Our contractor customers render the walls of new flats by hand, and skilled plasterers are scarce.
We want an automatic wall plastering machine that lays site-mixed mortar on a vertical wall and smooths it, strip by strip.

1. Volume is 300 a year. Cost matters a great deal: this is a low-priced machine.
2. It works in rooms 2.8 to 3.6 m high, between concrete floor and ceiling. Nothing may be drilled or bolted into the building.
3. Strips are at least 700 mm wide and 5 to 25 mm thick, flat to 4 mm under a 2 m straightedge. Hand finishing at floor and ceiling is accepted; tell us how much.
4. A full-height strip takes no more than 70 s of running.
5. It carries 100 kg of mortar (about 2,000 kg/m³), shovelled in. One filling covers a full-height strip 15 mm thick.
6. Packed, it rolls by hand through a 900 mm door opening and measures at most 1,350 mm long and 600 mm high. No loose part is longer than 1,300 mm.
7. Complete mass is 195 kg.
8. The supply is a 400 V three-phase, 16 A site socket. Total draw is 2.3 kW, with 30 mA earth-leakage protection.
9. If whatever holds a raised load fails, the load drops no more than 50 mm. The operator can stop the machine from the floor at any time, and nothing restarts by itself after a power cut.
10. Mortar is wet, gritty and alkaline, and the machine is hosed down daily. Worn parts are changed with hand tools.
11. We are a general machine builder with welding, machining, sheet-metal and painting. Local suppliers offer castings, forgings, mouldings, extrusions, rubber, plating, heat treatment and catalogue drive, hydraulic and electrical parts.

The designer's answer:

The door and the strip width fix the machine's breadth. I choose an 800 mm trowel. With a chain guard standing out to 416 mm on the right, the machine is 816 mm wide and passes the 900 mm opening. The climb of 2.88 m and the trowel's own 0.21 m make a full-height strip, which at 15 mm thick takes 0.8 × 3.09 × 0.015 m = 37 l, or 74 kg.

**Getting mortar to a moving trowel**

At 0.104 m/s that coat uses 0.8 × 0.015 × 0.104 = 1.25 l/s. A pump and hose working at 20 bar would need 2.5 kW in the mortar alone, more than the whole permitted draw. A gravity chute fails too, because mortar stiff enough to stay on a wall does not run down a chute. So the mortar travels in a carriage with the trowel, and a rubber belt lifts it over the trowel's top edge.

The belt rises 35 degrees over 463 mm. At 111 mm/s and 624 mm between its plain margins, a 25 mm coat needs a layer of about 30 mm. That layer shears its base with 2,000 × 9.81 × 0.030 × sin 35° = 340 Pa, while the same coat on the wall must bear 490 Pa. Mortar that stays on the wall should therefore ride the belt. Cleats 6 mm high key it to the wet rubber. A slide gate meters 1.6 to 47.5 mm above them, enough for coats of 1.4 to 40 mm.

On the climb the trowel leans back 14 degrees and mortar fills the wedge against the wall. Two rods, raised by hand before each strip, hold it there. Tracks at the ends of the top beam fold the rods over the last 400 mm, the trowel comes upright, and it smooths on the way down. A gas spring on each rod holds either end past dead centre. The tail roller is driven through a ratchet, so the belt feeds on the climb only.

**Standing between floor and ceiling**

A telescopic mast reaching 3.6 m from under 0.6 m would need at least six stages. I use two masts of 60 × 60 × 2.2 tube that plug together: two 1,080 mm sections each, plus extensions of 320, 240 and 160 mm. The largest gap between stacks is 160 mm, and a 225 mm jack covers it.

Two hydraulic rams inside the mast stubs press the masts against the ceiling. Each 25 mm plunger gives 491 mm² × 5 MPa = 2.45 kN, so 4.9 kN together; the weight of masts and carriage comes off that at the ceiling. Sharing one foot pump gives them equal pressure, which two hand-turned screws would not. Screw feet take the thrust past the castors to the floor.

On oil alone, a burst hose would let the masts sink by the jack's lift, up to 225 mm where 50 are allowed. So each ram's barrel is threaded M45 × 4.5 and carries a nut. The operator keeps it within 50 mm of the mast tie during jacking and runs it up tight against it afterwards, at most 225 / 4.5 = 50 turns. Notches 5 mm deep in its upper rim take a 4 mm bar, and a window in the sill's front lets it be started with no hand under the tie. It is turned with the bar only: a finger in a notch would be crushed if a hose burst. The thread is brushed clean and greased after hosing.

Sliding gauges at floor and ceiling set the trowel's distance from the wall. The lower tips adjust from 11 mm behind the trowel face to 39 mm ahead of it, the upper straightedge from flush to 50 mm ahead.

**Climbing**

Racks on both masts, 20 mm square, would add 2 × 2.88 m × 3.1 kg/m = 18 kg and would have to match at every joint. Two 4 mm wire ropes weigh about 1 kg. Each runs from a drum on the carriage over a sheave in the top beam and down to the mast's foot.

I estimate the loaded carriage at 255 kg, so 2.5 kN, or 1.25 kN a rope against 12 kN breaking load. I rate the lift at 3.4 kN to leave room for trowel drag. Each drum holds 22 turns in one layer, 6.9 m. Rigging at full height takes 2 × 2.88 = 5.76 m, so three turns remain.

Each top sheave loads the beam with twice its rope's pull, 102 mm from the mast's axis. Loaded, that is 2.5 kN × 102 mm = 255 N m. At the pin holes the 60 × 45 × 3 channel has a section modulus of about 1,760 mm³, which gives 145 MPa. At the 5 kN where the power monitor cuts out it is 290 MPa. That rules out S235, so the beam is S355.

The motor turns at 1,430 rpm. Pulleys of 75 and 112, a 30:1 worm and a 13:21 chain bring the 100 mm drums to 19.8 rpm, hence 104 mm/s. The rated lift needs 3.4 kN × 0.104 = 0.35 kW. At an estimated 55% efficiency that is 0.64 kW, and the feed adds about 0.21 kW. The 2.2 kW motor is generous and costs mass.

The brake sits on the worm, so it holds even if both V-belts are lost. With no friction to help, it must hold 3.4 kN × 50 mm × 13/21 / 30 = 3.5 N m; it gives 4.

Motor and reducer lie behind the masts and trough in front, so they partly balance. Uncompensated, 100 kg of mortar 233 mm ahead gives 229 N m. Over the wheels' 126 mm spacing and two masts that is 0.9 kN a wheel. Eight flanged acetal wheels carry it without grease.

Beside each mast a hardened catch is held off by a roller on the taut rope. When the rope slackens, a spring swings the catch into mast holes at 40 mm pitch. On a normal descent the bottom switch cuts the motor, and a leg on each guide box lands on the plate that ties the masts.

**Making 300 a year**

Press tools and moulds would not pay back at this volume. Frames are sawn angle and tube, plates are laser-cut, and covers are flat or folded sheet of 1 to 3 mm. The frames are welded, and most covers are screwed to weld nuts on them. Sheaves and wheels are turned from nylon and acetal rod. Stainless goes where mortar is metered and smoothed: trowel face, scraper and gate slide. The trough's liners are stainless too. Mast sections are zinc-plated because wheels would strip paint. The stubs are painted with their tie, and will wear where the wheels run at the foot of the stroke. Bare steel would rust there, so they must be plated too.

The base is 50 mm square tube. Its side rails drop one tube height in the middle, which lets the winch bearings hang below the carriage and keeps the machine low. Motor, reducer, bearings, chains, castors, pump, rams and switchgear are catalogue parts.

**Wiring, assembly and service**

All switchgear rides in an IP65 box on the carriage, so only the supply cord and a 4 m pendant lead hang down. Both stop buttons lie in series with the contactor coils, and a self-holding relay drops out with the power. The vibrator lead loops at the trowel pivot. The hoses stay on the base.

The base is built first, with rams and pump, then the mast stubs are lowered over the rams. The welded carriage frame, which includes the trough's walls, takes winch, tail roller, wheels, drive and cases, then the head roller, the trough's rear bay, its liners and the gate. Trowel, rods and gas springs go in while the sides are open. Side plates, lid, belt, feed chain and guard follow, then the carriage is lowered on and the ropes reeved. The belt is laced, so it changes without stripping the rollers. For work on the hoist, the rear bay of the trough lifts out: its own four screws, which also hold the wall liners, come out, and the side decks that lap over its edges are unscrewed and raised first.

**Check against the brief**

The model that follows doesn't yet have the larger trough, the smaller motor, the second brake, the plated stubs, the higher skirts and the line contactor called for here. Its release waits for all six, for the costing and for the buyer's answer on mass.

- Cost: not costed; that has to be done before release.
- Room height: met, 2.70 to 3.65 m, with nothing fixed to the building. That friction at the ceiling holds the masts against the trowel's push isn't shown; it has to be worked out from the 4.9 kN less the weights.
- Strip: thickness is met, since gate and gauges both span 5 to 25 mm. Width is to be tested: the trowel is 800 mm wide, but the belt delivers mortar over 624 mm, and it must spread sideways to fill 700. Flatness is to be tested too, above all in the top 400 mm, where the trowel is still coming upright.
- Hand finishing: about 160 mm at the ceiling. The top 55 mm stay bare, and over the next 110 mm the trowel's sloped lead-in leaves the coat up to 7.5 mm too thick. At the floor it is 275 mm plus the jack's lift, up to 500 mm. That is the price of jacking from below.
- Time: met, 2 × 28 s = 56 s plus up to 10 s dwell, so 66 s against 70.
- Mortar: 100 kg is missed. The lift is sized for it, but I estimate the trough behind its gate at 26 l level and 36 l heaped, which is 72 kg. A 15 mm strip takes 37 l, so one filling misses that too. A 25 mm strip needs 62 l and a refill on the way. The trough must hold 100 / 2 = 50 l level, 24 l more than now; where it can grow under the top beam has to be worked out.
- Packed size: met at 1,205 × 816 × 541 mm, where 1,350 × 900 × 600 are allowed; the longest loose part is a mast section with its spigot, 1,140 mm of 1,300. The masts must come down at each doorway.
- Mass: missed. My piece-by-piece estimate is about 224 kg against 195. A 1.1 kW motor must replace the 2.2 kW one, as 0.64 + 0.21 = 0.85 kW is needed, but the larger trough and the second brake add mass. The smaller motor's feet stand 100 mm apart along its shaft and the bearers 140, so its seat has to be worked out. Can the buyer accept more than 195 kg?
- Supply: met while running. The power monitor cuts the motor at 1.15 kW, vibrator and control supply add 0.1 kW, which makes 1.25 kW of the 2.3, and the breaker trips at 30 mA.
- Drop: missed as a whole. For a broken rope the next hole is at most 40 mm away, and catching under load is to be tested. But if the brake slips, the ropes stay taut and the catches stay out. A second brake, on the winding shaft, must close whenever the lift stands or overspeeds and hold at least 3.4 kN × 50 mm = 170 N m. Between the drums the bearer leaves it a radius of only about 60 mm, so it must be a band brake, cased against water and mortar; its stop within 50 mm is to be tested. If a hose or seal fails, the rams' nuts catch the masts within 50 mm during jacking, provided that the operator keeps them that close, and afterwards hold them against the ceiling.
- Stopping and restart: restart is met by the self-holding relay, but stopping is missed. The pendant's 4 m lead reaches down from the box at 3.4 m, but a contactor that welds shut would run the motor on past both stops. A line contactor ahead of the two must be added, and as the box's rail is full, its place has to be worked out.
- Hosing and wear: to be tested. The cleats' pockets hold mortar and must be washed out every day. The trough's painted walls are welded into the frame and could not be changed with hand tools, so 1 mm liners screw on over them, and the gate screws in between. Ahead of the liners the skirts cover the cheeks to 32 mm above the belt. The layer for a 25 mm coat stands 30 + 6 = 36 mm high, so a 4 mm band of welded cheek still wears there, and changing that is missed. The skirts must reach above 36 mm there.

design.py (build123d, millimetres) builds the pieces and their assembly, and ends with product, the parts list, where each made piece names the folder of its shop programs. Its other words: bodies: what moves as one, the first standing still; joins: how the copies of a body hold; joints: a tree, each at 0 in the pose drawn; flexible: thin and springy; stops: copies that meet at the end of a range; loops: pins that close a linkage; couples: gears, screws, belts and cables; followers: pushed along until they touch; springs: their two ends; cables: drawn only; order: each copy with the way it comes from, and how far; show: about six seconds of the product at work; beside: lies by the product; carries: the load of its use; yearly: how many are made in a year; spec: the ratings, loads, sizes and flows of such a product; drives: what moves each axis; tools: tool points with their payload; unit: two parts of one bought reducer or screw. Part 1 of 6:

FILE: design.py
"""Automatic wall plastering machine, packed for transport: the head frame sits on the mast stubs, and the mast sections lie beside it.
x runs across toward the chain guard, y from the rear panel to the wall, z up. Pairs of numbers are (y, z) unless they say otherwise."""
import math

from build123d import *


RIGHT, LEFT, FRONT, REAR, UP, DOWN = (1, 0, 0), (-1, 0, 0), (0, 1, 0), (0, -1, 0), (0, 0, 1), (0, 0, -1)
SIDES = (1, -1)


def polar(start, length, angle, aside=0.0):
    """The point that lies length along the angle from start, and aside to the left of that line."""
    c, s = math.cos(math.radians(angle)), math.sin(math.radians(angle))
    return (start[0] + length * c - aside * s, start[1] + length * s + aside * c)


def heading(a, b):
    return math.degrees(math.atan2(b[1] - a[1], b[0] - a[0]))


# Fasteners, by thread diameter
PITCH = {4: 0.7, 6: 1, 8: 1.25, 10: 1.5, 12: 1.75, 16: 2}
CLEAR = {4: 4.5, 6: 6.6, 8: 9, 10: 11, 12: 13.5, 16: 17.5}
FLATS = {6: 10, 8: 13, 10: 16, 12: 18, 16: 24}
HEAD_H = {6: 4, 8: 5.3, 10: 6.4, 12: 7.5}
NUT_H = {6: 5.2, 8: 6.8, 10: 8.4, 12: 10.8}
THIN_NUT_H = {6: 3, 8: 4, 10: 5}
LOCK_NUT_H = {6: 7, 8: 9.2, 10: 11.4, 12: 14.4}
WELD_NUT = {6: (10, 5), 8: (14, 6.5), 10: (17, 8), 16: (24, 13)}  # DIN 929: flats, height
SHOULDER_L, SPACER_T, PIN_HOLE = 12, 5.5, 8.1  # ISO 7379 8 x 12 screws, and what turns on them
BOLT_PIVOT = 8.2  # a close hole for an M8 bolt that serves as an axle
PIVOT_SLEEVE, SLEEVE_BORE, SLEEVE_FLOAT, SLEEVE_FLANGE = 14, 14.25, 0.2, 2  # catches and pawl turn on sleeves that M8 bolts clamp

# Base
BASE_HALF, BASE_LEN, BASE_Z, TUBE, TUBE_WALL = 368, 820, 128, 50, 2
RAIL_X, RAIL_Z, BASE_TOP = BASE_HALF - TUBE / 2, BASE_Z + TUBE / 2, BASE_Z + TUBE
STEP_Y = (220, 630)  # the side rails drop between these
LOW_RAIL_Y = (158, 680)
CAP_T, PAD_T = 2, 8
CASTOR_PLATE, CASTOR_HOLES, CASTOR_D, CASTOR_W, CASTOR_TRAIL, CASTOR_T = (100, 85), (80, 60), 100, 32, 38, 3
CASTOR_H = BASE_Z - PAD_T
CASTOR_X, CASTOR_Y = 282, (43, 770)
CASTORS = [(CASTOR_X, CASTOR_Y[0], -32), (-CASTOR_X, CASTOR_Y[0], -50), (CASTOR_X, CASTOR_Y[1], -45), (-CASTOR_X, CASTOR_Y[1], -45)]  # x, y, way it trails
SILL_W, SILL_WALL = 80, 5
SILL_FLOOR = BASE_Z - TUBE + SILL_WALL
FOOT_X, FOOT_GAP, FOOT_H, FOOT_HEX = 245, 15, 100, (12, 21)
FOOT_WHEEL_R, FOOT_WHEEL_T = 115, 5
SHELF_T = 6
GAUGE_X, GAUGE, GAUGE_WALL, SLEEVE, GAUGE_TRAVEL = 353, 20, 1.5, 25, 50
GAUGE_BAR_X = GAUGE_X - (SLEEVE - 2 * TUBE_WALL - GAUGE) / 2  # its screw presses the bar against the sleeve's inner wall
LOW_SLEEVE_L, LOW_GAUGE_Y, LOCK_BACK = 90, (822, 1110), 16

# Jack
PUMP_X, PUMP_Y, PUMP_BODY = 152, 84, (54, 60, 117)
PUMP_PIVOT, PEDAL_RISE, PEDAL_SWING = (100, 275), 20, 35
PEDAL_SPAN, PEDAL_W, PEDAL_T, PEDAL_HOLES, ROCKER_TOP = (16, 180), 36, 10, (26, 42), 8
PUMP_BOLTS, PUMP_PORTS = (-16, 16), (62, 84)
VALVE_X, VALVE_Y, VALVE_BODY, VALVE_Z, VALVE_BOLTS, VALVE_PORTS = 206, 30, (44, 44, 25), 110, [(-24, -12), (-24, 12)], (-12, 2)
HANDLE_D, STEM_Y, CROSSBAR_L, SPINDLE_D, HANDLE_PIN = 14, (2, -56), 60, 10, 7
SPINDLE_BORE = SPINDLE_D + 0.1
RAM_D, RAM_L, RAM_BORE, RAM_ROD, RAM_COLLAR, JACK = 45, 300, 32, 25, 14, 225  # run right out, the rod is still guided over 65 mm
RAM_FLANGE, RAM_FOOT, RAM_BOLTS, RAM_PIN_Z, RAM_PORT_Z = (54, 68), 10, (38, 52), 392, 104
RAM_NUT, RAM_NUT_Z, RAM_PITCH = (RAM_FLANGE[0], 14), 113, 4.5  # diameter and height; it follows the mast tie up the barrel

# Masts and head frame
MAST_X, MAST_Y, MAST, MAST_WALL, STUB_TOP = 290, 460, 60, 2.2, 450
TIE_T, ANCHOR_Z, ANCHOR_THREAD = 6, (100, 215), 60
# A flat spigot stands in the top of each mast tube; its two screws draw the slotted outer wall of the next tube hard against it
SPIGOT_W, SPIGOT_T, SPIGOT_L, SPIGOT_NOSE, SPIGOT_SCREWS, PLUG_WELDS = 50, 8, 120, (7, 20), (16, 50), (15, 45)
MAST_SCREW_L, SLOT_L, SLOT_FLARE, TRACK_NOTCH = 16, SPIGOT_SCREWS[1] + 2, 6, (24, 7)
CATCH_HOLE, CATCH_PITCH, STUB_HOLES = 20, 40, 5
SECTION_L, EXTENSION_L = 1080, (320, 240, 160)
STACK = (SECTION_L, SECTION_L, *EXTENSION_L)
LIFT = sum(STACK)
PILE_X, PILE_Y, PILE_PITCH = -500, 300, 66  # where the sections lie
PILE = [(PILE_X - PILE_PITCH * (row + k), PILE_Y + shift) for row, shift in ((2, 0), (4, 0), (0, 100), (0, 510), (0, 840)) for k in (0, 1)]
BEAM_Z, BEAM_H, BEAM_WALL, CEILING_PAD = 490, 45, 3, (54, 6)
SHEAVE_X, SHEAVE_Z, SHEAVE_R, SHEAVE_RIM, ROPE_D = 188, 502, 25, 4, 4  # each rope bears half of the loaded carriage, 1.25 kN of its 12 kN, and lies still on its sheave during the climb
TRACK, TRACK_Y, TRACK_Z = (50, 30), (262, 490), 510
TOP_SLEEVE_Y, TOP_LOCK_Y, TOP_GAUGE_Y = (450, 640), 590, (520, 1115)
TOP_GAUGE_Z = TRACK_Z - TRACK[1] / 2 + TUBE_WALL + SLEEVE / 2

# Carriage skin
HALF, SKIN, BOTTOM, TOP = 370, 3, 212, 443
INSIDE = HALF - SKIN
NOSE_Y, NOSE_Z, BELLY_Y = 1003, 368, 815
LUG_Y, LUG_TOP = (824, 884), 492
PANEL_T, COVER_T, LID_Y, RIM_Z, LID_PLAY = 2, 1.5, 368, 416, 0.8
EDGE_BREAK = 0.3  # on the cut edges of sheets and tubes that a hand meets
CUTOUT_W, CUTOUT_TOP = 60, 336
STOP_BUTTON, START_BUTTON, SELECTOR, LAMP, GLAND = (-270, 330), (-322, 362), (-294, 362), (-258, 380), (-290, 273)  # x, z
POST_AT, POST_D, POST_H, POST_WAIST, POST_STUD_L = (346, 30), 50, 52, 21, 35  # x, y
CORD_D, PLUG_R, PLUG_AT, PLUG_TURN = 9, 34, (30, 60), 42  # x, y of the plug's neck
TOP_SCREW_X, LID_SCREW_Y, DECK_SCREW_Y, DECK_END = 350, 352, (570, 740), 765
STIFFENER, STIFFENER_SCREWS, CORD_SCREWS = (400, 20, 4), (-172, -111, 111, 172), [(x, 243) for x in (-332, -288)]  # x, z
SCREW_HIGH, SCREW_LOW = 428, 232
PANEL_SCREW_X = (345, 200, 100, -126, -345)
NOSE_SCREW, STAY_D = (984, 434), 12
GUARD_X, GUARD_FRONT, GUARD_R, GUARD_BIG_R, TAB = (370.5, 414.5), 668, 60, 82, (30, 26)

# Carriage frame
FRAME_Z, FRAME_Y, BIG_ANGLE, ANGLE, ANGLE_T = 215, (PANEL_T, 800), 40, 30, 3
FRAME_IN = INSIDE - ANGLE_T
REST_X, REST_Y, REST_THREAD, REST_RELIEF = 347, (20, 782), 20, 3
BEARER, BEARER_WALL, BEARER_Y = (40, 20), 2.5, (140, 280)
WINCH_SLEEVE, MOTOR_CLAMP_T = (18, 2), 5  # sleeves (diameter, wall) and clamp plates keep the bolts from crushing the bearers
BED = FRAME_Z + ANGLE_T + BEARER[1]
BAR_W, BAR_T, BAR_Z, BEARING_PLATE_T = 30, 5, (BED + 2, TOP - ANGLE_T), 12
WEB_X, GUIDE_HALF, GUIDE_T, WEB_FOOT = 250, 93, 3, 180
# With the jack raised, a leg of each guide box lands on the mast tie and ends the descent; on the rest pins it hangs clear
LEG_HALF, LEG_GAP = MAST / 2, 2
LEG_Z = BASE_Z + TIE_T + LEG_GAP
WHEEL_D, WHEEL_FLANGE, WHEEL_Z, WHEEL_PLAY, PIN_D = 50, 62, (272, 398), 0.3, 12
WHEEL_Y = [MAST_Y + s * (MAST / 2 + WHEEL_PLAY + WHEEL_D / 2) for s in (-1, 1)]
WHEELS = [(y, z) for y in WHEEL_Y for z in WHEEL_Z]
WHEEL_FLOAT, FLANGE_PLAY = 1, 0.5  # each side
WHEEL_X = WEB_X + GUIDE_T + WHEEL_FLOAT
PIN_BORE, PLASTIC_BORE, PIN_FLOAT = PIN_D + 0.1, PIN_D + 0.3, 1  # wet plastics swell
CLIP_T, CLIP_SLOT, CLIP_GROOVE = 1.1, 1.2, 9  # DIN 6799
CATCH_AT, CATCH_T, CATCH_Y, CATCH_ROLLER, CATCH_SPRING_Z = (234, 313), 12, -18, (-9.5, 48), 26  # x, z; y from the mast
CATCH_SWING, CATCH_WINDOW, CATCH_LINE, ANVIL = 16, (-55, -34), CATCH_Y + CATCH_T / 2, (30, 22, 5)
CATCH_NOSE = [polar((0, 0), x, -CATCH_SWING, z) for x, z in ((2, -46), (33, -46), (33, -42), (24, CATCH_WINDOW[1]), (13, CATCH_WINDOW[1]))]
ROPE_ROLLERS, ROPE_AXLE_L = [(-32.5, CATCH_ROLLER[1] + z) for z in (50, -50)], 25
SENSOR_AT, SENSOR_L, SENSOR_GAP = (-1, 42), 40, 0.6  # the catch half covers the sensor while the rope is taut, and leaves it even if its nose lands between two holes
CATCH_SPRING = dict(wire=1.3, outer=11, active_coils=6, free_length=28, fitted_length=WEB_X - CATCH_AT[0], ends="closed")
SWITCH_Y, SWITCH_BODY, SWITCH_REACH, SWITCH_HOLES, STRIKER = 517, (30, 60, 27), 58, (-10, 10), (26, 3)
LEVER_L, LEVER_SWING, LEVER_OVER, LEVER_ROLLER, LEVER_PLANE = 60, 45, 3, 18, 14  # the carriage's overrun presses the levers just past level
LEVER_Z = (BEAM_Z - STRIKER[1] - LEVER_ROLLER / 2, BASE_Z + TIE_T + LEVER_ROLLER / 2)  # both levers are pressed level while the machine is packed
SWITCH_Z = [z - s * SWITCH_REACH for z, s in zip(LEVER_Z, SIDES)]

# Lift drive
MOTOR_X, MOTOR_H, MOTOR_A, MOTOR_C, MOTOR_D, MOTOR_E, MOTOR_AC, MOTOR_L = -135, 100, 160, 63, 28, 60, 196, 312  # IEC 100L
MOTOR_Y, MOTOR_Z = BEARER_Y[0] - MOTOR_C, BED + MOTOR_H
OUTPUT, OUTPUT_D, OUTPUT_X = (140, 355), 25, (-2, 408)
REDUCER_X, REDUCER_W, REDUCER_L, WORM_CENTRES, WORM_RATIO, WORM_D, REDUCER_BOLTS, SEAT_T = 54, 112, 140, 70, 30, 18, (84, 100), 5
WORM_Z = OUTPUT[1] - WORM_CENTRES
WORM_SHOULDER = 1  # it stands proud of the reducer's case, and keeps the pulley's hub off it
V_BELT_Y, MOTOR_PULLEY, WORM_PULLEY, PULLEY_W, PULLEY_HUB = 50, 75, 112, 28, 6
GROOVES, GROOVE_TOP, GROOVE_ROOT = (-6, 6), 2, 9  # ISO 4183 SPZ
BLOCK_206 = dict(x=342, h=42.9, foot=(165, 48, 17), bolts=121, slot=(21, 17), body=31, r=41, race=(62, 19), bore=30, ring=(-22.2, 15.9), rim=40, grub=-18)  # UCP206
BLOCK_204 = dict(x=343, h=33.3, foot=(127, 38, 14), bolts=95, slot=(18, 13), body=26, r=32, race=(47, 17), bore=20, ring=(-18.3, 12.7), rim=29, grub=-15)  # UCP204
FLANGE_X, FLANGE_BOLTS, FLANGE_T, FLANGE_GRUB = FRAME_IN - BEARING_PLATE_T, 99, 14, 31  # UCFL205
WINCH, WINCH_D, WINCH_SHOULDER, WINCH_HALF = (348, FRAME_Z - BLOCK_206["h"]), 40, 318, 362
DRUM_D, DRUM_WALL, DRUM_X, DRUM_FLANGE, DISC_T, ROPE_START = 100, 3, (104, 200), 120, 4, 1.5 * ROPE_D
PRESSER_AT, PRESSER_W, PRESSER_T, PRESSER_L, PRESSER_SET = (BEARER_Y[1] + BEARER[0] / 2, 219), 88, 0.5, 52, 8  # sprung by 8 degrees, 35 N
PRESSER_SCREWS = [(x, 230) for x in (-30, 30)]  # x from the drum's middle, z
LIFT_CHAIN = dict(pitch=15.875, roller=10.16, inner=9.65, outer=17, pin=(5.08, 19.6), plate=14.7, tooth=9, teeth=(13, 21), links=52, x=229)  # 10B-1
FEED_CHAIN = dict(pitch=12.7, roller=8.51, inner=7.75, outer=15, pin=(4.45, 17), plate=11.8, tooth=7, teeth=(25, 30), links=103, x=383)  # 08B-1
HUB_L, HUB_SCREW = 24, 17
OUTPUT_KEYS = [(REDUCER_X, 70), (LIFT_CHAIN["x"] + 10, 36), (FEED_CHAIN["x"] + 10, 25)]  # middle, length
WINCH_KEY = (OUTPUT_KEYS[1][0], 40)
GUIDE_R, GUIDE_SHAFT_D, GUIDE_HUB, KEEPER_D, KEEPER_GAP = 32, 25, 30, 10, 1.5
GUIDE = (MAST_Y - GUIDE_R, 231)
COLLAR_X, COLLAR_D, COLLAR_W = (93, 211, 234), 40, 16  # DIN 705

# Cases round the lift chain (y, z) and the V-belts (x, z), each of an upper and a lower shell that part along its seam
CHAIN_CASE = dict(wheels=((OUTPUT, 45), (WINCH, 65)), seam=[(172, OUTPUT[1]), (172, 323), (256, 228), (301, 228), (301, WINCH[1])], width=32)
BELT_CASE = dict(wheels=(((MOTOR_X, MOTOR_Z), 56), ((REDUCER_X, WORM_Z), 65)), seam=[(-10, MOTOR_Z), (26, WORM_Z)], width=33)
CASE_TAB, CASE_TAB_T, CASE_STUD_L, BELT_CASE_FEET, BELT_CASE_EAR, MOTOR_SHIFT = 24, 3, 12, (0, 90), -24, 24

# Conveyor
TAIL, HEAD = (586, FRAME_Z - BLOCK_204["h"]), (965, 448)
SLOPE, BELT_RUN = heading(TAIL, HEAD), math.dist(TAIL, HEAD)
ROLLER_D, TAIL_TUBE_D, ROLLER_WALL, ROLLER_SEAT, ROLLER_HALF, AXLE_D, BELT_T = 76, 70, 2, 73, 316, 20, 4
SLATS = [polar(TAIL, BELT_RUN * k / 5, SLOPE, (ROLLER_D - GAUGE) / 2 - 0.5) for k in range(1, 5)]  # they carry the loaded run of the belt
TAIL_SHAFT_X, AXLE_HALF, TAKE_UP_X, TAKE_UP_LUG, TAKE_UP_L = (-360, 402), 342, 334, 28, 55
AXLE_FLAT, AXLE_FLAT_L = 7, 20  # from the head axle's axis and from its ends
TAKE_UP_POCKET = 4  # the screws' tips stand in the lugs, so that the axle can neither turn nor wander
CHEEK_X, CHEEK_T, CHEEK_Y, WALL_Z = 320, 3, MAST_Y + GUIDE_HALF, (226, TOP)
# The bay carries the trough back between the ropes, and lifts out for work on the hoist
BAY_HALF, BAY_Y, BAY_SILL, BAY_SLOPE, BAY_LAP, BAY_FLANGE = (116, 216), (394, 496), (CHEEK_Y + CHEEK_T, 258), 32, 10, 30
BAY_SCREWS = [(s * 234, z) for z in (290, 420) for s in SIDES]  # x, z
CUP_L, CUP_LIP, BEARING_6204, SEAL, RING_T = 22, 2, (20, 47, 14), (28, 47, 7), 9
HEAD_BEARING_X = ROLLER_HALF + CUP_LIP - SEAL[2] - 0.5
SKIRT_T, SKIRT_H, SKIRT_HEEL, STRIP_SPAN, STRIP_W, STRIP_T, STRIP_R = 4, 32, -7, (30, 430), 20, 3, 2
SKIRT_ALONG, WALL_SCREWS = (50, 230, 410), (-240, -80, 80, 240)
SKIRT_LINE, STRIP_LINE = ROLLER_D / 2 + BELT_T, SKIRT_H - STRIP_W / 2
# Cross cleats key the mortar to the belt; their pockets stay full, and the gate meters what lies above them
CLEAT_H, CLEAT_FOOT, CLEAT_TOP, CLEAT_PITCH, CLEAT_HALF = 6, 10, 6, 20, 312
CLEAT_LINE = SKIRT_LINE + CLEAT_H
# The side skirts lie on the belt's plain margins. Between them the rear skirt's bevel rides on the cleats, and is longer than a pocket
REAR_SKIRT_T, REAR_SKIRT_TOP, WALL_SCREW_Z = 15, 252, 246
SIDE_SKIRT = [(SKIRT_HEEL, 0), (460, 0), (460, 12), (434, SKIRT_H), (SKIRT_HEEL + SKIRT_H * math.tan(math.radians(SLOPE)), SKIRT_H)]
SKIRT_SCREWS = [polar(TAIL, along, SLOPE, SKIRT_LINE + STRIP_LINE) for along in SKIRT_ALONG]
GATE = [(695, 375), (750, 415), (750, TOP)]
GATE_FACE, GATE_EDGE, GATE_TRAVEL, GATE_SCREWS = GATE[1][0] + PANEL_T, 359, 60, [(s * 220, 431) for s in SIDES]
LINER_T, GATE_END_SCREWS = 1, [(710, 425), (735, 425)]
GATE_HALF = CHEEK_X - LINER_T - PANEL_T
FEED_WHEEL_T, FEED_SEAT, RATCHET_X, RATCHET_R, RATCHET_ROOT, RATCHET_TEETH = 6, 25, 387, 30, 24, 12
SLIP_BORE, KEYWAY_R = AXLE_D + 0.05, 0.5  # the ratchet slips on bright bar, and is quenched
PAWL_AT, PAWL_PEG, WHEEL_PEG, PAWL_T, PAWL_EYE, PAWL_SPRING_X = (-26, 34), (-11, 33.5), (-34, -24), CATCH_T, 11, 406
RATCHET_T, TAIL_KEY, FEED_WHEEL_X, PEG_D = TAIL_SHAFT_X[1] - RATCHET_X, (TAIL_SHAFT_X[1], 36), FEED_CHAIN["x"] - FEED_WHEEL_T / 2, 3
PAWL_SPRING = dict(wire=0.6, outer=6, active_coils=55, free_length=44, fitted_length=math.dist(PAWL_PEG, WHEEL_PEG) - PEG_D, ends="hooks")

# Trowel and trip rods
TROWEL_HALF, FACE_T = 400, 2
FACE_Y, FACE_TOP, FACE_CREASE, LEAD_IN = 1135, 488, (275, 380), 4
FACE_LIP = FACE_Y - (FACE_TOP - FACE_CREASE[1]) * math.tan(math.radians(LEAD_IN))
FACE = [(FACE_Y - 17, FACE_CREASE[0] - 17), (FACE_Y, FACE_CREASE[0]), (FACE_Y, FACE_CREASE[1]), (FACE_LIP, FACE_TOP), (1054, FACE_TOP)]
BACK_Y, BACK_TOP, BACK_TUBE = FACE_Y - FACE_T, FACE_TOP - FACE_T, 30
BACKING = [(BACK_Y - 12, FACE_CREASE[0] - 10), (BACK_Y, FACE_CREASE[0] + 3), (BACK_Y, FACE_CREASE[1] - 1), (FACE_LIP - FACE_T, BACK_TOP - 4), (FACE_LIP - 6, BACK_TOP)]
BACK_TUBES = [(BACK_Y - BACK_TUBE / 2, 300), (BACK_Y - BACK_TUBE / 2, 360), (1078, BACK_TOP - BACK_TUBE / 2)]
END_Y, PIVOT, LINK_PIN = 1058, (1030, 285), (1040, 410)  # with the rods raised, the trowel leans back 14 degrees
CRANK_X, CRANK_T, CRANK_R, ARM_T, LINK_T = 352.5, 4, 40, 5, 5
RIB_X, RIB_T, PIVOT_SEAT = CRANK_X + ARM_T + 1, 5, 14
PIVOT_PIN, TROWEL_FLOAT = (10, 10), 0.8  # the shoulder's diameter and length; float at each end of each bush, for the widths of two weldments
END_TAB, END_SCREW_Z, ANCHOR_HOLE = (18, 5), (297, 360), 6.1
END_SCREW_X = RIB_X + RIB_T + END_TAB[0] / 2
TRIP, TRIP_SWING, ROD, ROD_Y = (854, 476), 45, 20, (322, 872)
ROD_X = CRANK_X - ROD / 2
CRANK_PIN, SPRING_PIN = (TRIP[0], TRIP[1] - CRANK_R), (792, PIVOT[1])
TRIP_ROLLER_Y, TRIP_ROLLER_D, FORK_GAP, FORK_T = 284, 36, 24, 2
FORK_X = ROD_X - ROD / 2 + FORK_T + FORK_GAP / 2  # flush with the rod inside, so that it passes the masts' screws
STOP_AT, STOP_L = (351.5, 782), 50  # x, y
SHIELD_T = 1
# The scraper swings about the head axle, so its edge stays 1 mm off the cleats while its lip rides on the tilting trowel
SCRAPER_HALF, SCRAPER_GAP, SCRAPER_SWING = CHEEK_X + CHEEK_T + 0.5, 1, 10
EAR_BORE = AXLE_D + 0.3
SCRAPER_Y = (HEAD[0] + math.sqrt((SKIRT_LINE + SCRAPER_GAP) ** 2 - (FACE_TOP - HEAD[1]) ** 2), 1066)
SCRAPER_NOTCH = (CLEAT_HALF + 3, HEAD[0] + math.sqrt((CLEAT_LINE + SCRAPER_GAP) ** 2 - (FACE_TOP - HEAD[1]) ** 2))  # x, y
VIBRATOR_Z, VIBRATOR_H, VIBRATOR_BOLTS, VIBRATOR_SEAT = 330, 44, (80, 64), BACK_Y - BACK_TUBE - PAD_T

# Control box, whose lid stands out through the left side plate, and the pendant
BOX_AT, BOX, BOX_LID, BOX_WALL, BOX_SCREWS = (210, 334), (300, 154, 108), 22, 3, (BEARER_Y[1] - BEARER_Y[0], 120)
BOX_BACK, BOX_BAR_T, CONDUIT_X, GEAR_SHOULDER = -260, 6, 334, 44
REAR_ENTRIES = [(-290, 281), (-290, 388), (-310, 388), (-330, 388), (-310, 281)]  # x, z
FLOOR_ENTRIES = {"earth": (-335, 215), "brake": (-295, 180), "motor": (-295, 198), "top": (-278, 240), "bottom": (-278, 218), "slack": (-293, 216)}  # x, y
PENDANT_GLAND, PENDANT_AT, PENDANT = (-308, 243), (-420, 960), (70, 180, 50)  # x, y
EARTH_AT, TERMINAL_T, TERMINAL_L, LOCK_WASHER_T = (-340, 180), 0.8, 21, 0.7
VIBRATOR_LEAD_D, LEAD_CLIP_R, LEAD_CLIP_T, LEAD_CLIP_REACH = 7, 6, 1.5, 12
LEAD_CLIP, LEAD_X = (735, BOX_AT[1] - LEAD_CLIP_REACH), -CHEEK_X - CHEEK_T - LEAD_CLIP_R
DIN_Z, DIN_L = 8, 285  # EN 60715 rail, 35 x 7.5
GEAR = {  # width, height, depth, terminals in a row
    "Earth terminal": (8, 60, 46, 1), "Breaker": (54, 85, 66, 3), "Phase relay": (18, 90, 60, 3), "Cycle relay": (16, 80, 70, 2), "Dwell timer": (18, 90, 60, 2),
    "Up contactor": (45, 58, 88, 5), "Down contactor": (45, 58, 88, 5), "Thermal relay": (23, 90, 104, 3), "Control supply": (32, 125, 98, 3), "Vibrator relay": (18, 85, 60, 3)}
GEAR_W = {name: size[0] for name, size in GEAR.items()}
GEAR_Y = {name: BOX_AT[0] - DIN_L / 2 + sum(w + 0.5 for w in list(GEAR_W.values())[:k]) + GEAR_W[name] / 2 for k, name in enumerate(GEAR_W)}

GUARD_LOW = (GUARD_FRONT - GUARD_BIG_R, 178)
GUARD_SLANT = heading(OUTPUT, GUARD_LOW) - math.degrees(math.asin((GUARD_BIG_R - GUARD_R) / math.dist(OUTPUT, GUARD_LOW)))
TAB_DROP = GUARD_R + TAB[1] / 2
TAB_ALONG = (SCREW_LOW - polar(OUTPUT, 0, GUARD_SLANT, -TAB_DROP)[1]) / math.sin(math.radians(GUARD_SLANT))
GUARD_SCREWS = [(590, SCREW_HIGH), polar(OUTPUT, TAB_ALONG, GUARD_SLANT, -TAB_DROP)]
RAIL_SCREWS = [(382, SCREW_HIGH), (786, SCREW_HIGH), (16, SCREW_LOW), (460, SCREW_LOW), (760, SCREW_LOW)]
SIDE_SCREWS = [*RAIL_SCREWS, NOSE_SCREW]


# Places

def at(origin, z=UP, x=None):
    return Location(Plane(origin, x_dir=x or (FRONT if abs(z[0]) > 0.9 else RIGHT), z_dir=z))


def way(angle, length=1):
    return (0, *polar((0, 0), length, angle))


def side_on(x, spot=(0, 0), angle=0, facing=1):
    """A piece whose own Z runs across the machine, turned by angle in the side view."""
    return at((x, *spot), (facing, 0, 0), way(angle))


def flanks(x, thickness, spot=(0, 0), angle=0):
    """A flat piece on both sides, its inner face at x."""
    return [side_on(x, spot, angle), side_on(-x - thickness, spot, angle)]


def outward(x, spot, angle=0):
    return [side_on(s * x, spot, angle, s) for s in SIDES]


def inward(x, spot, angle=0):
    return [side_on(s * x, spot, angle, -s) for s in SIDES]


def grid(size, centre=(0, 0)):
    return [(centre[0] + a * size[0] / 2, centre[1] + b * size[1] / 2) for a in SIDES for b in SIDES]


def less(spot, origin):
    return (spot[0] - origin[0], spot[1] - origin[1])


# Features, added to the piece that is being built

def block(x, y, z, mode=Mode.ADD):
    with Locations((min(x), min(y), min(z))):
        Box(abs(x[1] - x[0]), abs(y[1] - y[0]), abs(z[1] - z[0]), align=Align.MIN, mode=mode)


def span(width):
    return (-width / 2, width / 2)


def boss(d, start, length, along=UP, mode=Mode.ADD):
    with Locations(at(start, along)):
        Cylinder(d / 2, length, align=(Align.CENTER, Align.CENTER, Align.MIN), mode=mode)


def drill(d, starts, depth, along=UP):
    with Locations(*[at(start, along) for start in starts]):
        Cylinder(d / 2, depth, align=(Align.CENTER, Align.CENTER, Align.MIN), mode=Mode.SUBTRACT)


def holes(d, spots):
    with Locations(*spots):
        Circle(d / 2, mode=Mode.SUBTRACT)


def outline(points):
    """A face through the corners; a third number rounds its corner."""
    flat = [p[:2] for p in points]
    clockwise = sum(a[0] * b[1] - b[0] * a[1] for a, b in zip(flat, flat[1:] + flat[:1])) < 0
    with BuildSketch(mode=Mode.PRIVATE) as face:
        Polygon(*(flat[::-1] if clockwise else flat), align=None)
        for p in points:
            if len(p) > 2:
                fillet(face.vertices().sort_by_distance((p[0], p[1], 0))[0], p[2])
    return face.sketch


def folded(points, thickness, radius):
    """The section of a folded sheet that lies to the left of the points."""
    ways = [heading(a, b) for a, b in zip(points, points[1:])]
    turns = [(b - a + 180) % 360 - 180 for a, b in zip(ways, ways[1:])]
    far = [(*polar(p, thickness * math.tan(math.radians(turn / 2)), w, thickness), radius + thickness * (turn < 0)) for p, w, turn in zip(points[1:], ways[1:], turns)]
    near = [(*p, radius + thickness * (turn > 0)) for p, turn in zip(points[1:], turns)]
    return outline([points[0], *near, points[-1], polar(points[-1], 0, ways[-1], thickness), *far[::-1], polar(points[0], 0, ways[0], thickness)])


def break_edges(thickness, size):
    """Chamfers a sheet or wall on both sides, along its outline and windows but not in its bend reliefs; a size of 0 leaves it as cut."""
    normals = {}
    for face in faces():
        for edge in face.edges():
            normals.setdefault(edge, []).append(face.normal_at(edge @ 0.5))
    square = [edge for edge, sides in normals.items() if sides[0].get_angle(sides[-1]) > 80]
    if size:
        chamfer([edge for edge in square if not edge.is_closed and edge.length > 3.5 * thickness], size)


def break_ends(size):
    """Chamfers both ends of a tube or channel, inside and outside; a size of 0 leaves it as sawn."""
    if size:
        chamfer(faces().filter_by(Axis.Z).edges(), size)


def box_section(width, height, wall):
    with BuildSketch(mode=Mode.PRIVATE) as section:
        RectangleRounded(width, height, 1.5 * wall)
        RectangleRounded(width - 2 * wall, height - 2 * wall, 0.5 * wall, mode=Mode.SUBTRACT)
    return section.sketch


def angle_section(leg):
    return outline([(0, 0), (leg, 0), (leg, ANGLE_T), (ANGLE_T, ANGLE_T), (ANGLE_T, leg), (0, leg)])


def channel_section(width, height, wall):
    w = width / 2
    return outline([(-w, 0), (w, 0), (w, height), (w - wall, height), (w - wall, wall), (wall - w, wall), (wall - w, height), (-w, height)])


def hexagon(flats):
    return outline([polar((0, 0), flats / math.sqrt(3), 60 * k) for k in range(6)])


def length_of(section, start, end, plane=Plane.XY, mode=Mode.ADD):
    extrude(plane.offset(start) * section, amount=end - start, dir=plane.z_dir, mode=mode)


def turned(profile, mode=Mode.ADD):
    """Revolves (radius, z) corners about Z."""
    revolve(Plane.XZ * outline(profile), Axis.Z, mode=mode)


def round_bar(d, start, end, edge=1.0):
    turned([(0, start), (d / 2 - edge, start), (d / 2, start + edge), (d / 2, end - edge), (d / 2 - edge, end), (0, end)])


def ring(outer, inner, start, end):
    turned([(inner / 2, start), (outer / 2, start), (outer / 2, end), (inner / 2, end)])


def key_size(shaft):
    """DIN 6885: width, height, depth in the shaft."""
    return (12, 8, 5) if shaft > 38 else (8, 7, 4) if shaft > 22 else (6, 6, 3.5)


def keyseat(shaft, middle, length):
    width, _, depth = key_size(shaft)
    with BuildSketch(mode=Mode.PRIVATE) as slot:
        SlotOverall(length, width)
    length_of(slot.sketch, shaft / 2 - depth, shaft, Plane((0, 0, middle), x_dir=UP, z_dir=RIGHT), Mode.SUBTRACT)


def keyway_top(shaft):
    _, height, depth = key_size(shaft)
    return shaft / 2 + height - depth + 0.3


def keyed_bore(shaft, start, end):
    drill(shaft, [(0, 0, start)], end - start)
    block((0, keyway_top(shaft)), span(key_size(shaft)[0]), (start, end), Mode.SUBTRACT)


def pitch_radius(chain, teeth):
    return chain["pitch"] / 2 / math.sin(math.pi / teeth)


def sprocket_face(chain, teeth):
    """ISO 606 teeth, with straight flanks."""
    radius, seat = pitch_radius(chain, teeth), 0.505 * chain["roller"] + 0.1
    flank = polar((radius, 0), seat, 118)
    tip = polar(flank, chain["roller"], 28)
    with BuildSketch(mode=Mode.PRIVATE) as gap:
        with BuildLine():
            ThreePointArc(flank, (radius - seat, 0), (flank[0], -flank[1]))
            Polyline((flank[0], -flank[1]), (tip[0], -tip[1]), tip, flank)
        make_face()
    with BuildSketch(mode=Mode.PRIVATE) as face:
        Circle(radius + 0.3 * chain["roller"])
        with PolarLocations(0, teeth):
            add(gap.sketch, mode=Mode.SUBTRACT)
    return face.sketch


def mitre(z, lean):
    """Cuts a bar off at 45 degrees through its axis at z: lean 1 keeps what lies above, -1 what lies below."""
    split(bisect_by=Plane((0, 0, z), z_dir=(-1, 0, lean)), keep=Keep.TOP)


# Base

def make_end_rail():
    with BuildPart() as rail:
        length_of(box_section(TUBE, TUBE, TUBE_WALL), -BASE_HALF - 1, BASE_HALF + 1)
        mitre(-RAIL_X, 1)
        mitre(RAIL_X, -1)
        drill(4, [(0, 0, 0)], TUBE, RIGHT)  # vent
    return rail.part


def side_rail(length):
    with BuildPart() as rail:
        length_of(box_section(TUBE, TUBE, TUBE_WALL), -TUBE, length - TUBE / 2)
        mitre(0, 1)
    return rail.part


def make_rear_side_rail():
    return side_rail(STEP_Y[0])


def make_front_side_rail():
    return side_rail(BASE_LEN - STEP_Y[1])


def make_low_rail(bevel=EDGE_BREAK):
    length = LOW_RAIL_Y[1] - LOW_RAIL_Y[0]
    with BuildPart() as rail:
        length_of(box_section(TUBE, TUBE, TUBE_WALL), 0, length)
        break_ends(bevel)
        drill(4, [(0, 0, 100)], TUBE, RIGHT)  # vent
    return rail.part


def make_tube_cap():
    with BuildPart() as cap:
        with BuildSketch():
            RectangleRounded(TUBE - 2, TUBE - 2, 2)
        extrude(amount=CAP_T)
    return cap.part


def make_castor_pad():
    with BuildPart() as pad:
        with BuildSketch():
            RectangleRounded(*CASTOR_PLATE, 6)
            holes(8, grid(CASTOR_HOLES))
        extrude(amount=PAD_T)
    return pad.part


def make_sill():
    half = BASE_HALF - TUBE
    with BuildPart() as sill:
        length_of(channel_section(SILL_W, TUBE, SILL_WALL), -half, half)
        drill(CLEAR[8], [(y, 0, s * MAST_X + x) for s in SIDES for x, y in grid(RAM_BOLTS)], SILL_WALL, FRONT)
        drill(CLEAR[16], [(0, 0, s * FOOT_X) for s in SIDES], SILL_WALL, FRONT)
        drill(20, [(SILL_W / 2, RAM_PORT_Z - BASE_Z + TUBE, s * MAST_X) for s in SIDES], SILL_WALL, LEFT)  # hoses
        for s in SIDES:  # the rams' nuts are started through these windows
            block((-SILL_W / 2, SILL_WALL - SILL_W / 2), (RAM_NUT_Z - BASE_Z + TUBE - 1, TUBE), [s * MAST_X + z for z in span(44)], Mode.SUBTRACT)
    return sill.part


def make_foot_wheel():
    """A boot spins it from beside the base, until the foot stands on the floor and takes the jack's thrust."""
    with BuildPart() as wheel:
        with BuildSketch():
            Circle(30)
            with PolarLocations(FOOT_WHEEL_R / 2, 6):
                SlotOverall(FOOT_WHEEL_R, 18)
            add(hexagon(FLATS[16] + 0.3), mode=Mode.SUBTRACT)
        extrude(amount=FOOT_WHEEL_T)
    return wheel.part


def make_pump_shelf():
    with BuildPart() as shelf:
        with BuildSketch():
            add(outline([(-15, 4, 4), (218, 4, 4), (218, 56, 4), (184, 118, 4), (118, 118, 4), (-15, 46, 4)]))
            holes(CLEAR[8], [(PUMP_X, PUMP_Y + y) for y in PUMP_BOLTS])
            holes(6, [(VALVE_X + x, VALVE_Y + y) for x, y in VALVE_BOLTS])
        extrude(amount=SHELF_T)
    return shelf.part


def gauge_sleeve(length, lock):
    with BuildPart() as sleeve:
        length_of(box_section(SLEEVE, SLEEVE, TUBE_WALL), 0, length)
        drill(CLEAR[8], [(0, 0, lock)], SLEEVE, RIGHT)
    return sleeve.part


def make_low_sleeve():
    return gauge_sleeve(LOW_SLEEVE_L, LOW_SLEEVE_L - LOCK_BACK)


def make_top_sleeve():
    return gauge_sleeve(TOP_SLEEVE_Y[1] - TOP_SLEEVE_Y[0], TOP_LOCK_Y - TOP_SLEEVE_Y[0])


def gauge_bar(length, bevel=0):
    with BuildPart() as bar:
        length_of(box_section(GAUGE, GAUGE, GAUGE_WALL), 0, length)
        break_ends(bevel)
    return bar.part


def make_low_gauge(bevel=EDGE_BREAK):
    return gauge_bar(LOW_GAUGE_Y[1] - LOW_GAUGE_Y[0], bevel)


def make_top_gauge():
    return gauge_bar(TOP_GAUGE_Y[1] - TOP_GAUGE_Y[0])


def make_straightedge(bevel=EDGE_BREAK):
    return gauge_bar(2 * TROWEL_HALF, bevel)


def make_pedal():
    with BuildPart() as pedal:
        with BuildSketch():
            with Locations((sum(PEDAL_SPAN) / 2, 0)):
                RectangleRounded(PEDAL_SPAN[1] - PEDAL_SPAN[0], PEDAL_W, 6)
            holes(CLEAR[6], [(x, 0) for x in PEDAL_HOLES])
        extrude(amount=PEDAL_T)
    return pedal.part


def make_handle_stem():
    with BuildPart() as stem:
        round_bar(HANDLE_D, 0, STEM_Y[0] - STEM_Y[1], 0.5)
        drill(SPINDLE_BORE, [(0, 0, 0)], 16)
        drill(3, [(-HANDLE_D, 0, HANDLE_PIN)], 2 * HANDLE_D, RIGHT)
    return stem.part


def make_handle_bar():
    with BuildPart() as bar:
        round_bar(HANDLE_D, *span(CROSSBAR_L))
    return bar.part


# Masts and head frame

def make_mast_tie(bevel=EDGE_BREAK):
    with BuildPart() as tie:
        with BuildSketch():
            RectangleRounded(2 * MAST_X + MAST + 14, SILL_W, 6)
            holes(RAM_D + 0.5, [(s * MAST_X, 0) for s in SIDES])
            holes(CLEAR[10], [(s * (SHEAVE_X + SHEAVE_R), 0) for s in SIDES])
            SlotOverall(340, 44, mode=Mode.SUBTRACT)
        extrude(amount=TIE_T)
        break_edges(TIE_T, bevel)
    return tie.part


def mast_wall(length, catch_holes):
    """Precision tube, EN 10305-5: the fall catch's holes are in its inner wall, and the spigot's plug welds in its outer wall, +X."""
    length_of(box_section(MAST, MAST, MAST_WALL), 0, length)
    drill(CATCH_HOLE, [(-MAST / 2, CATCH_LINE, length - (k + 0.5) * CATCH_PITCH) for k in range(catch_holes)], MAST_WALL, RIGHT)
    drill(12, [(MAST / 2, 0, length - z) for z in PLUG_WELDS], MAST_WALL, LEFT)


def clamp_slot():
    """It runs up the outer wall from the tube's foot, and its flared mouth finds the spigot's screws."""
    half = BOLT_PIVOT / 2
    with BuildSketch(mode=Mode.PRIVATE) as slot:
        SlotCenterToCenter(2 * SLOT_L, BOLT_PIVOT, rotation=90)
        add(outline([(-half - SLOT_FLARE, 0), (half + SLOT_FLARE, 0), (half, SLOT_FLARE), (-half, SLOT_FLARE)]))
    length_of(slot.sketch, MAST / 2 - MAST_WALL, MAST / 2, Plane.YZ, Mode.SUBTRACT)


def make_mast_stub():
    foot = BASE_Z + TIE_T
    with BuildPart() as stub:
        mast_wall(STUB_TOP - foot, STUB_HOLES)
        drill(PIN_D, [(0, -MAST, RAM_PIN_Z - foot)], 2 * MAST, FRONT)
    return stub.part


def mast_tube(length, bevel):
    with BuildPart() as tube:
        mast_wall(length, length // CATCH_PITCH)
        clamp_slot()
        break_edges(MAST_WALL, bevel)
    return tube.part


def make_mast_section(bevel=EDGE_BREAK):
    return mast_tube(SECTION_L, bevel)


def make_long_extension(bevel=EDGE_BREAK):
    return mast_tube(EXTENSION_L[0], bevel)


def make_middle_extension(bevel=EDGE_BREAK):
    return mast_tube(EXTENSION_L[1], bevel)


def make_short_extension(bevel=EDGE_BREAK):
    return mast_tube(EXTENSION_L[2], bevel)


def make_head_socket():
    with BuildPart() as socket:
        length_of(box_section(MAST, MAST, MAST_WALL), 0, BEAM_Z - STUB_TOP)
        clamp_slot()
    return socket.part


def make_spigot():
    """Y runs up the mast from the joint."""
    w, l = SPIGOT_W / 2, SPIGOT_L / 2
    half = [(w, -l, 3), (w, l - SPIGOT_NOSE[1], 10), (w - SPIGOT_NOSE[0], l, 4)]
    with BuildPart() as spigot:
        with BuildSketch():
            add(outline(half + [(-x, y, r) for x, y, r in half[::-1]]))
            holes(8, [(0, y) for y in SPIGOT_SCREWS])
        extrude(amount=SPIGOT_T)
    return spigot.part


def make_ceiling_pad():
    with BuildPart() as pad:
        with BuildSketch():
            RectangleRounded(CEILING_PAD[0], CEILING_PAD[0], STRIP_R)
        extrude(amount=CEILING_PAD[1])
    return pad.part


def make_top_beam(bevel=EDGE_BREAK):
    with BuildPart() as beam:
        length_of(channel_section(MAST, BEAM_H, BEAM_WALL), *span(2 * MAST_X + MAST))
        break_ends(bevel)
        drill(PIN_D, [(-MAST, BEAM_Z + BEAM_H - SHEAVE_Z, s * SHEAVE_X) for s in SIDES], 2 * MAST, RIGHT)
    return beam.part


def make_striker():
    with BuildPart() as striker:
        with BuildSketch():
            RectangleRounded(STRIKER[0], MAST, 2)
        extrude(amount=STRIKER[1])
    return striker.part


def make_trip_track():
    with BuildPart() as track:
        length_of(box_section(*TRACK, TUBE_WALL), 0, TRACK_Y[1] - TRACK_Y[0])
        block((-TRACK[0] / 2, TRACK_NOTCH[1] - TRACK[0] / 2), span(TRACK[1]), [MAST_Y - TRACK_Y[0] + z for z in span(TRACK_NOTCH[0])], Mode.SUBTRACT)  # passes the mast's upper screw
    return track.part


def sheave(radius, hub, hub_l, bore):
    root, rim = radius - ROPE_D / 2, radius + SHEAVE_RIM
    half = [(bore / 2, hub_l / 2), (hub / 2, hub_l / 2), (hub / 2, 7), (rim, 7), (rim, 4.5), (root, 1.25)]
    with BuildPart() as wheel:
        turned(half + [(r, -z) for r, z in half[::-1]])
    return wheel.part


def make_beam_sheave():
    return sheave(SHEAVE_R, 24, MAST - 2 * BEAM_WALL - 1, PLASTIC_BORE)


def make_guide_sheave():
    return sheave(GUIDE_R, COLLAR_D, GUIDE_HUB, GUIDE_SHAFT_D + 0.4)


def clipped_pin(grip, head, head_h):
    """A pin with a head below z = 0 and a DIN 6799 groove beyond its grip."""
    r, groove, end = PIN_D / 2 - 0.05, grip + CLIP_SLOT, grip + 5
    with BuildPart() as pin:
        turned([(0, -head_h), (head / 2 - 1, -head_h), (head / 2, 1 - head_h), (head / 2, 0), (r, 0), (r, grip), (CLIP_GROOVE / 2, grip),
                (CLIP_GROOVE / 2, groove), (r, groove), (r, end - 1), (r - 1, end), (0, end)])
    return pin.part


def make_sheave_pin():
    return clipped_pin(MAST + PIN_FLOAT, 19, 4)


def make_wheel_pin():
    return clipped_pin(FRAME_IN - WEB_X + PIN_FLOAT, 17, 2.5)


# Carriage frame

def bottom_rail(hand):
    """X runs inward along the flat leg, Y up the standing one, Z toward the wall."""
    with BuildPart() as rail:
        length_of(angle_section(BIG_ANGLE), *FRAME_Y)
        drill(CLEAR[10], [(INSIDE - REST_X, 0, y) for y in REST_Y], ANGLE_T, FRONT)
        for unit, spot, bolt in ((BLOCK_206, WINCH, 12), (BLOCK_204, TAIL, 10)):
            drill(CLEAR[bolt], [(INSIDE - unit["x"], 0, spot[0] + y) for y in span(unit["bolts"])], ANGLE_T, FRONT)
        drill(CLEAR[6], [(0, z - FRAME_Z, y) for y, z in RAIL_SCREWS + GUARD_SCREWS if z < BED], ANGLE_T, RIGHT)
        if hand > 0:
            drill(GUIDE_SHAFT_D + 0.5, [(0, GUIDE[1] - FRAME_Z, GUIDE[0])], ANGLE_T, RIGHT)  # the guide shaft goes in here
        else:
            drill(CLEAR[6], [(INSIDE + EARTH_AT[0], 0, EARTH_AT[1])], ANGLE_T, FRONT)
            mirror(about=Plane.XY, mode=Mode.REPLACE)
    return rail.part


def make_right_bottom_rail():
    return bottom_rail(1)


def make_left_bottom_rail():
    return bottom_rail(-1)


def top_rail(hand):
    """X runs down the standing leg, Y inward along the flat one, Z toward the wall."""
    with BuildPart() as rail:
        length_of(angle_section(ANGLE), *FRAME_Y)
        drill(CLEAR[6], [(TOP - z, 0, y) for y, z in RAIL_SCREWS + GUARD_SCREWS if z > BED], ANGLE_T, FRONT)
        drill(CLEAR[6], [(0, INSIDE - TOP_SCREW_X, y) for y in (LID_SCREW_Y, *DECK_SCREW_Y)], ANGLE_T, RIGHT)
        drill(CLEAR[10], [(0, INSIDE - STOP_AT[0], STOP_AT[1])], ANGLE_T, RIGHT)
        drill(CLEAR[8], [(0, INSIDE - POST_AT[0], POST_AT[1])], ANGLE_T, RIGHT)
        if hand < 0:
            mirror(about=Plane.XY, mode=Mode.REPLACE)
    return rail.part

def make_right_top_rail():
    return top_rail(1)


def make_left_top_rail():
    return top_rail(-1)


def make_corner_post():
    with BuildPart() as post:
        length_of(angle_section(ANGLE), 0, TOP - ANGLE - FRAME_Z - BIG_ANGLE)
    return post.part


def make_top_cross_angle():
    with BuildPart() as angle:
        length_of(angle_section(ANGLE), ANGLE - INSIDE, INSIDE - ANGLE)
    return angle.part


def cross_angle(start, end, screws):
    """Lies on the bottom rails: X along its flat leg, Y up, Z across the machine."""
    with BuildPart() as angle:
        length_of(angle_section(ANGLE), start, end)
        drill(CLEAR[10], [(REST_Y[0] - FRAME_Y[0], 0, s * REST_X) for s in SIDES], ANGLE_T, FRONT)
        if screws:
            drill(CLEAR[6], [(0, SCREW_LOW - FRAME_Z - ANGLE_T, x) for x in screws], ANGLE_T, RIGHT)
            drill(4, [(0, z - FRAME_Z - ANGLE_T, x) for x, z in CORD_SCREWS], ANGLE_T, RIGHT)
    return angle.part


def make_long_rear_angle():
    return cross_angle(-FRAME_IN, PUMP_X - CUTOUT_W / 2 - 2, PANEL_SCREW_X)


def make_short_rear_angle():
    return cross_angle(PUMP_X + CUTOUT_W / 2 + 2, FRAME_IN, PANEL_SCREW_X)


def make_front_angle():
    return cross_angle(-FRAME_IN, FRAME_IN, ())


def make_bearer():
    with BuildPart() as bearer:
        length_of(box_section(*BEARER, BEARER_WALL), -FRAME_IN, FRAME_IN)
        with BuildSketch(Plane.XZ):
            with Locations(*[(0, MOTOR_X + x) for x in span(MOTOR_A)]):
                SlotCenterToCenter(MOTOR_SHIFT, CLEAR[10], rotation=90)  # the motor slides in to take the belts, and out to tension them
        extrude(amount=BEARER[1], both=True, mode=Mode.SUBTRACT)
        drill(WINCH_SLEEVE[0] + 0.25, [(WINCH[0] - BLOCK_206["bolts"] / 2 - BEARER_Y[1], -BEARER[1], s * BLOCK_206["x"]) for s in SIDES], 2 * BEARER[1], FRONT)
        drill(4, [(BEARER[0] / 2, z - BED + BEARER[1] / 2, s * sum(DRUM_X) / 2 + x) for s in SIDES for x, z in PRESSER_SCREWS], BEARER_WALL, LEFT)
    return bearer.part


def make_motor_clamp():
    with BuildPart() as clamp:
        with BuildSketch():
            RectangleRounded(BAR_W, BEARER[0], 3)
            holes(CLEAR[10], [(0, 0)])
        extrude(amount=MOTOR_CLAMP_T)
    return clamp.part


def make_winch_sleeve():
    d, wall = WINCH_SLEEVE
    with BuildPart() as sleeve:
        ring(d, d - 2 * wall, 0, BEARER[1])
    return sleeve.part


def make_reducer_seat():
    with BuildPart() as seat:
        with BuildSketch():
            with Locations((0, 42)):
                RectangleRounded(REDUCER_W, 220, 5)
            holes(CLEAR[10], grid(REDUCER_BOLTS))
            with Locations((0, 91)):
                RectangleRounded(50, 50, 5, mode=Mode.SUBTRACT)  # clears the brake
        extrude(amount=SEAT_T)
    return seat.part


def upright_bar(ends, d, spots):
    """A flat that stands in the frame; its sketch is measured from the floor."""
    with BuildSketch(mode=Mode.PRIVATE) as bar:
        with Locations((0, sum(ends) / 2)):
            RectangleRounded(BAR_W, ends[1] - ends[0], 2)
        holes(d, spots)
    return bar.sketch


def make_pin_bar():
    with BuildPart() as bar:
        extrude(upright_bar(BAR_Z, PIN_BORE, [(0, z) for z in WHEEL_Z]), amount=BAR_T)
    return bar.part


def make_box_bar():
    with BuildPart() as bar:
        extrude(upright_bar((BED, BOX_AT[1] + BOX[1] / 2), 6, [(0, BOX_AT[1] + z) for z in span(BOX_SCREWS[1])]), amount=BOX_BAR_T)
    return bar.part


def make_bearing_plate():
    half = [(25, BAR_Z[0], 3), (67, OUTPUT[1] - 15, 10), (67, OUTPUT[1] + 15, 10), (25, BAR_Z[1], 3)]
    with BuildPart() as plate:
        with BuildSketch():
            add(outline(half + [(-y, z, r) for y, z, r in half[::-1]]))
            holes(12, [(y, OUTPUT[1]) for y in span(FLANGE_BOLTS)])
            holes(50, [(0, OUTPUT[1])])
        extrude(amount=BEARING_PLATE_T)
    return plate.part


def guide_box(hand):
    """A channel round the mast: X runs outward from the web's inner face, Y from the mast's middle, Z from the floor."""
    leg, low = FRAME_IN - WEB_X, FRAME_Z + ANGLE_T
    with BuildPart() as box:
        length_of(folded([(leg, GUIDE_HALF), (0, GUIDE_HALF), (0, -GUIDE_HALF), (leg, -GUIDE_HALF)], GUIDE_T, GUIDE_T), low, BAR_Z[1])
        length_of(outline([(-70, low), (-LEG_HALF, LEG_Z, 8), (LEG_HALF, LEG_Z, 8), (LEG_HALF, WEB_FOOT, 8), (75, WEB_FOOT, 8), (80, low)]), 0, GUIDE_T, Plane.YZ)
        drill(PIN_BORE, [(0, y - MAST_Y, z) for y, z in WHEELS], GUIDE_T, RIGHT)
        drill(GUIDE_SHAFT_D + 0.3, [(0, GUIDE[0] - MAST_Y, GUIDE[1])], GUIDE_T, RIGHT)
        block((0, GUIDE_T), [hand * CATCH_LINE + y for y in span(CATCH_T + 4)], [CATCH_AT[1] + z for z in CATCH_WINDOW], Mode.SUBTRACT)  # the catch's nose passes here
        drill(4, [(0, hand * CATCH_LINE, CATCH_AT[1] + CATCH_SPRING_Z)], GUIDE_T, RIGHT)
        if hand < 0:
            drill(4, [(0, SWITCH_Y - MAST_Y + y, z) for y in SWITCH_HOLES for z in SWITCH_Z], GUIDE_T, RIGHT)
            drill(14, [(CONDUIT_X - WEB_X, -GUIDE_HALF, BOX_AT[1])], 2 * GUIDE_HALF, FRONT)
            mirror(about=Plane.YZ, mode=Mode.REPLACE)
    return box.part


def make_right_guide_box():
    return guide_box(1)


def make_left_guide_box():
    return guide_box(-1)


def make_cheek(bevel=EDGE_BREAK):
    low = FRAME_Z + ANGLE_T
    with BuildPart() as cheek:
        with BuildSketch():
            add(outline([(CHEEK_Y, low), (680, low), (FRAME_Y[1] - 40, low + ANGLE), (FRAME_Y[1], low + ANGLE), (NOSE_Y - 3, 395, 10), (NOSE_Y - 3, HEAD[1] + 20),
                         (HEAD[0] + 6, HEAD[1] + 10), (HEAD[0] + 6, LUG_TOP, 2), (LUG_Y[0] + 10, LUG_TOP, 12), (LUG_Y[0] + 10, TOP, 5), (CHEEK_Y, TOP)]))
            with Locations(polar(HEAD, 30, SLOPE)):
                SlotCenterToCenter(80, AXLE_D + 0.3, rotation=SLOPE, mode=Mode.SUBTRACT)  # take-up slot
            holes(BOLT_PIVOT, [TRIP])
            holes(4, [LEAD_CLIP])
            holes(15, [CRANK_PIN, SPRING_PIN])  # the pins and their key pass here
            holes(CLEAR[6], SKIRT_SCREWS + GATE_END_SCREWS)
        extrude(amount=CHEEK_T)
        break_edges(CHEEK_T, bevel)
    return cheek.part


def make_trough_wall():
    half = [(CHEEK_X, WALL_Z[0]), (CHEEK_X, WALL_Z[1]), (BAY_HALF[1] + 0.5, WALL_Z[1]), (BAY_HALF[1] + 0.5, BAY_SILL[1])]
    with BuildPart() as wall:
        with BuildSketch():
            add(outline(half + [(-x, z) for x, z in half[::-1]]))
            holes(CLEAR[6], [(x, WALL_SCREW_Z) for x in WALL_SCREWS] + BAY_SCREWS)
        extrude(amount=CHEEK_T)
    return wall.part


def under_bay(y, drop=0):
    """The point that lies drop below the bay's floor."""
    return (y, BAY_SILL[1] + (BAY_SILL[0] - y) * math.tan(math.radians(BAY_SLOPE)) - drop)


def make_bay_floor(bevel=EDGE_BREAK):
    rear, lip = BAY_Y[0] - COVER_T, polar(BAY_SILL, BAY_LAP, -BAY_SLOPE)
    wide, depth = BAY_HALF[1], math.dist(lip, under_bay(BAY_Y[1]))
    with BuildPart() as floor:
        length_of(folded([(LID_Y + 2, TOP), (rear, TOP), under_bay(rear), lip], COVER_T, COVER_T), -BAY_HALF[0], BAY_HALF[0], Plane.YZ)
        length_of(outline([(-wide, 0, 3), (wide, 0, 3), (wide, -depth, 3), (-wide, -depth, 3)]), 0, COVER_T, Plane((0, *lip), x_dir=RIGHT, z_dir=way(90 - BAY_SLOPE)))
        break_edges(COVER_T, bevel)
    return floor.part


def bay_side(hand):
    (narrow, wide), (rear, step) = BAY_HALF, BAY_Y
    front_foot, step_foot = under_bay(CHEEK_Y - 8, 10), under_bay(step + 8, 4)
    with BuildPart() as side:
        length_of(folded([(wide + BAY_FLANGE, CHEEK_Y), (wide, CHEEK_Y), (wide, step), (narrow, step), (narrow, rear - COVER_T)], COVER_T, COVER_T), front_foot[1], TOP)
        length_of(outline([(CHEEK_Y, TOP), (CHEEK_Y, front_foot[1]), front_foot, step_foot, (step - 8, step_foot[1]), under_bay(rear - COVER_T, 4), (rear - COVER_T, TOP)]),
                  0, WEB_X, Plane.YZ, Mode.INTERSECT)
        drill(CLEAR[6], [(x, CHEEK_Y, z) for x, z in BAY_SCREWS], COVER_T, REAR)
        if hand < 0:
            mirror(about=Plane.YZ, mode=Mode.REPLACE)
    return side.part


def make_right_bay_side():
    return bay_side(1)


def make_left_bay_side():
    return bay_side(-1)


def make_gate(bevel=EDGE_BREAK):
    with BuildPart() as gate:
        length_of(folded([less(p, GATE[1]) for p in GATE], PANEL_T, PANEL_T), -GATE_HALF, GATE_HALF)
        drill(CLEAR[8], [(0, z - GATE[1][1], x) for x, z in GATE_SCREWS], PANEL_T, LEFT)
        break_edges(PANEL_T, bevel)
    return gate.part


def make_gate_end(bevel=EDGE_BREAK):
    """It is welded to the gate, and screwed to the cheek through the liner."""
    with BuildPart() as end:
        with BuildSketch():
            add(outline([*GATE, (GATE[0][0], TOP)]))
            holes(CLEAR[6], GATE_END_SCREWS)
        extrude(amount=PANEL_T)
        break_edges(PANEL_T, bevel)
    return end.part


def make_cheek_liner(bevel=EDGE_BREAK):
    """It covers the cheek above the side skirt; the gate's end screws hold it."""
    low, high = [polar(TAIL, along, SLOPE, SKIRT_LINE + SKIRT_H + 1) for along in (18, 334)]
    with BuildPart() as liner:
        with BuildSketch():
            add(outline([(*p, STRIP_R) for p in (low, high, (high[0], TOP), (low[0], TOP))]))
            holes(CLEAR[6], GATE_END_SCREWS)
        extrude(amount=LINER_T)
        break_edges(LINER_T, bevel)
    return liner.part


def make_wall_liner(bevel=EDGE_BREAK):
    """It covers the trough wall beside the bay, whose screws hold it; the left one is turned over."""
    near, far, low = BAY_HALF[1] + 1, CHEEK_X - LINER_T - 0.5, REAR_SKIRT_TOP + 1
    with BuildPart() as liner:
        with BuildSketch():
            add(outline([(*p, STRIP_R) for p in ((near, low), (far, low), (far, TOP), (near, TOP))]))
            holes(CLEAR[6], [spot for spot in BAY_SCREWS if spot[0] > 0])
        extrude(amount=LINER_T)
        break_edges(LINER_T, bevel)
    return liner.part
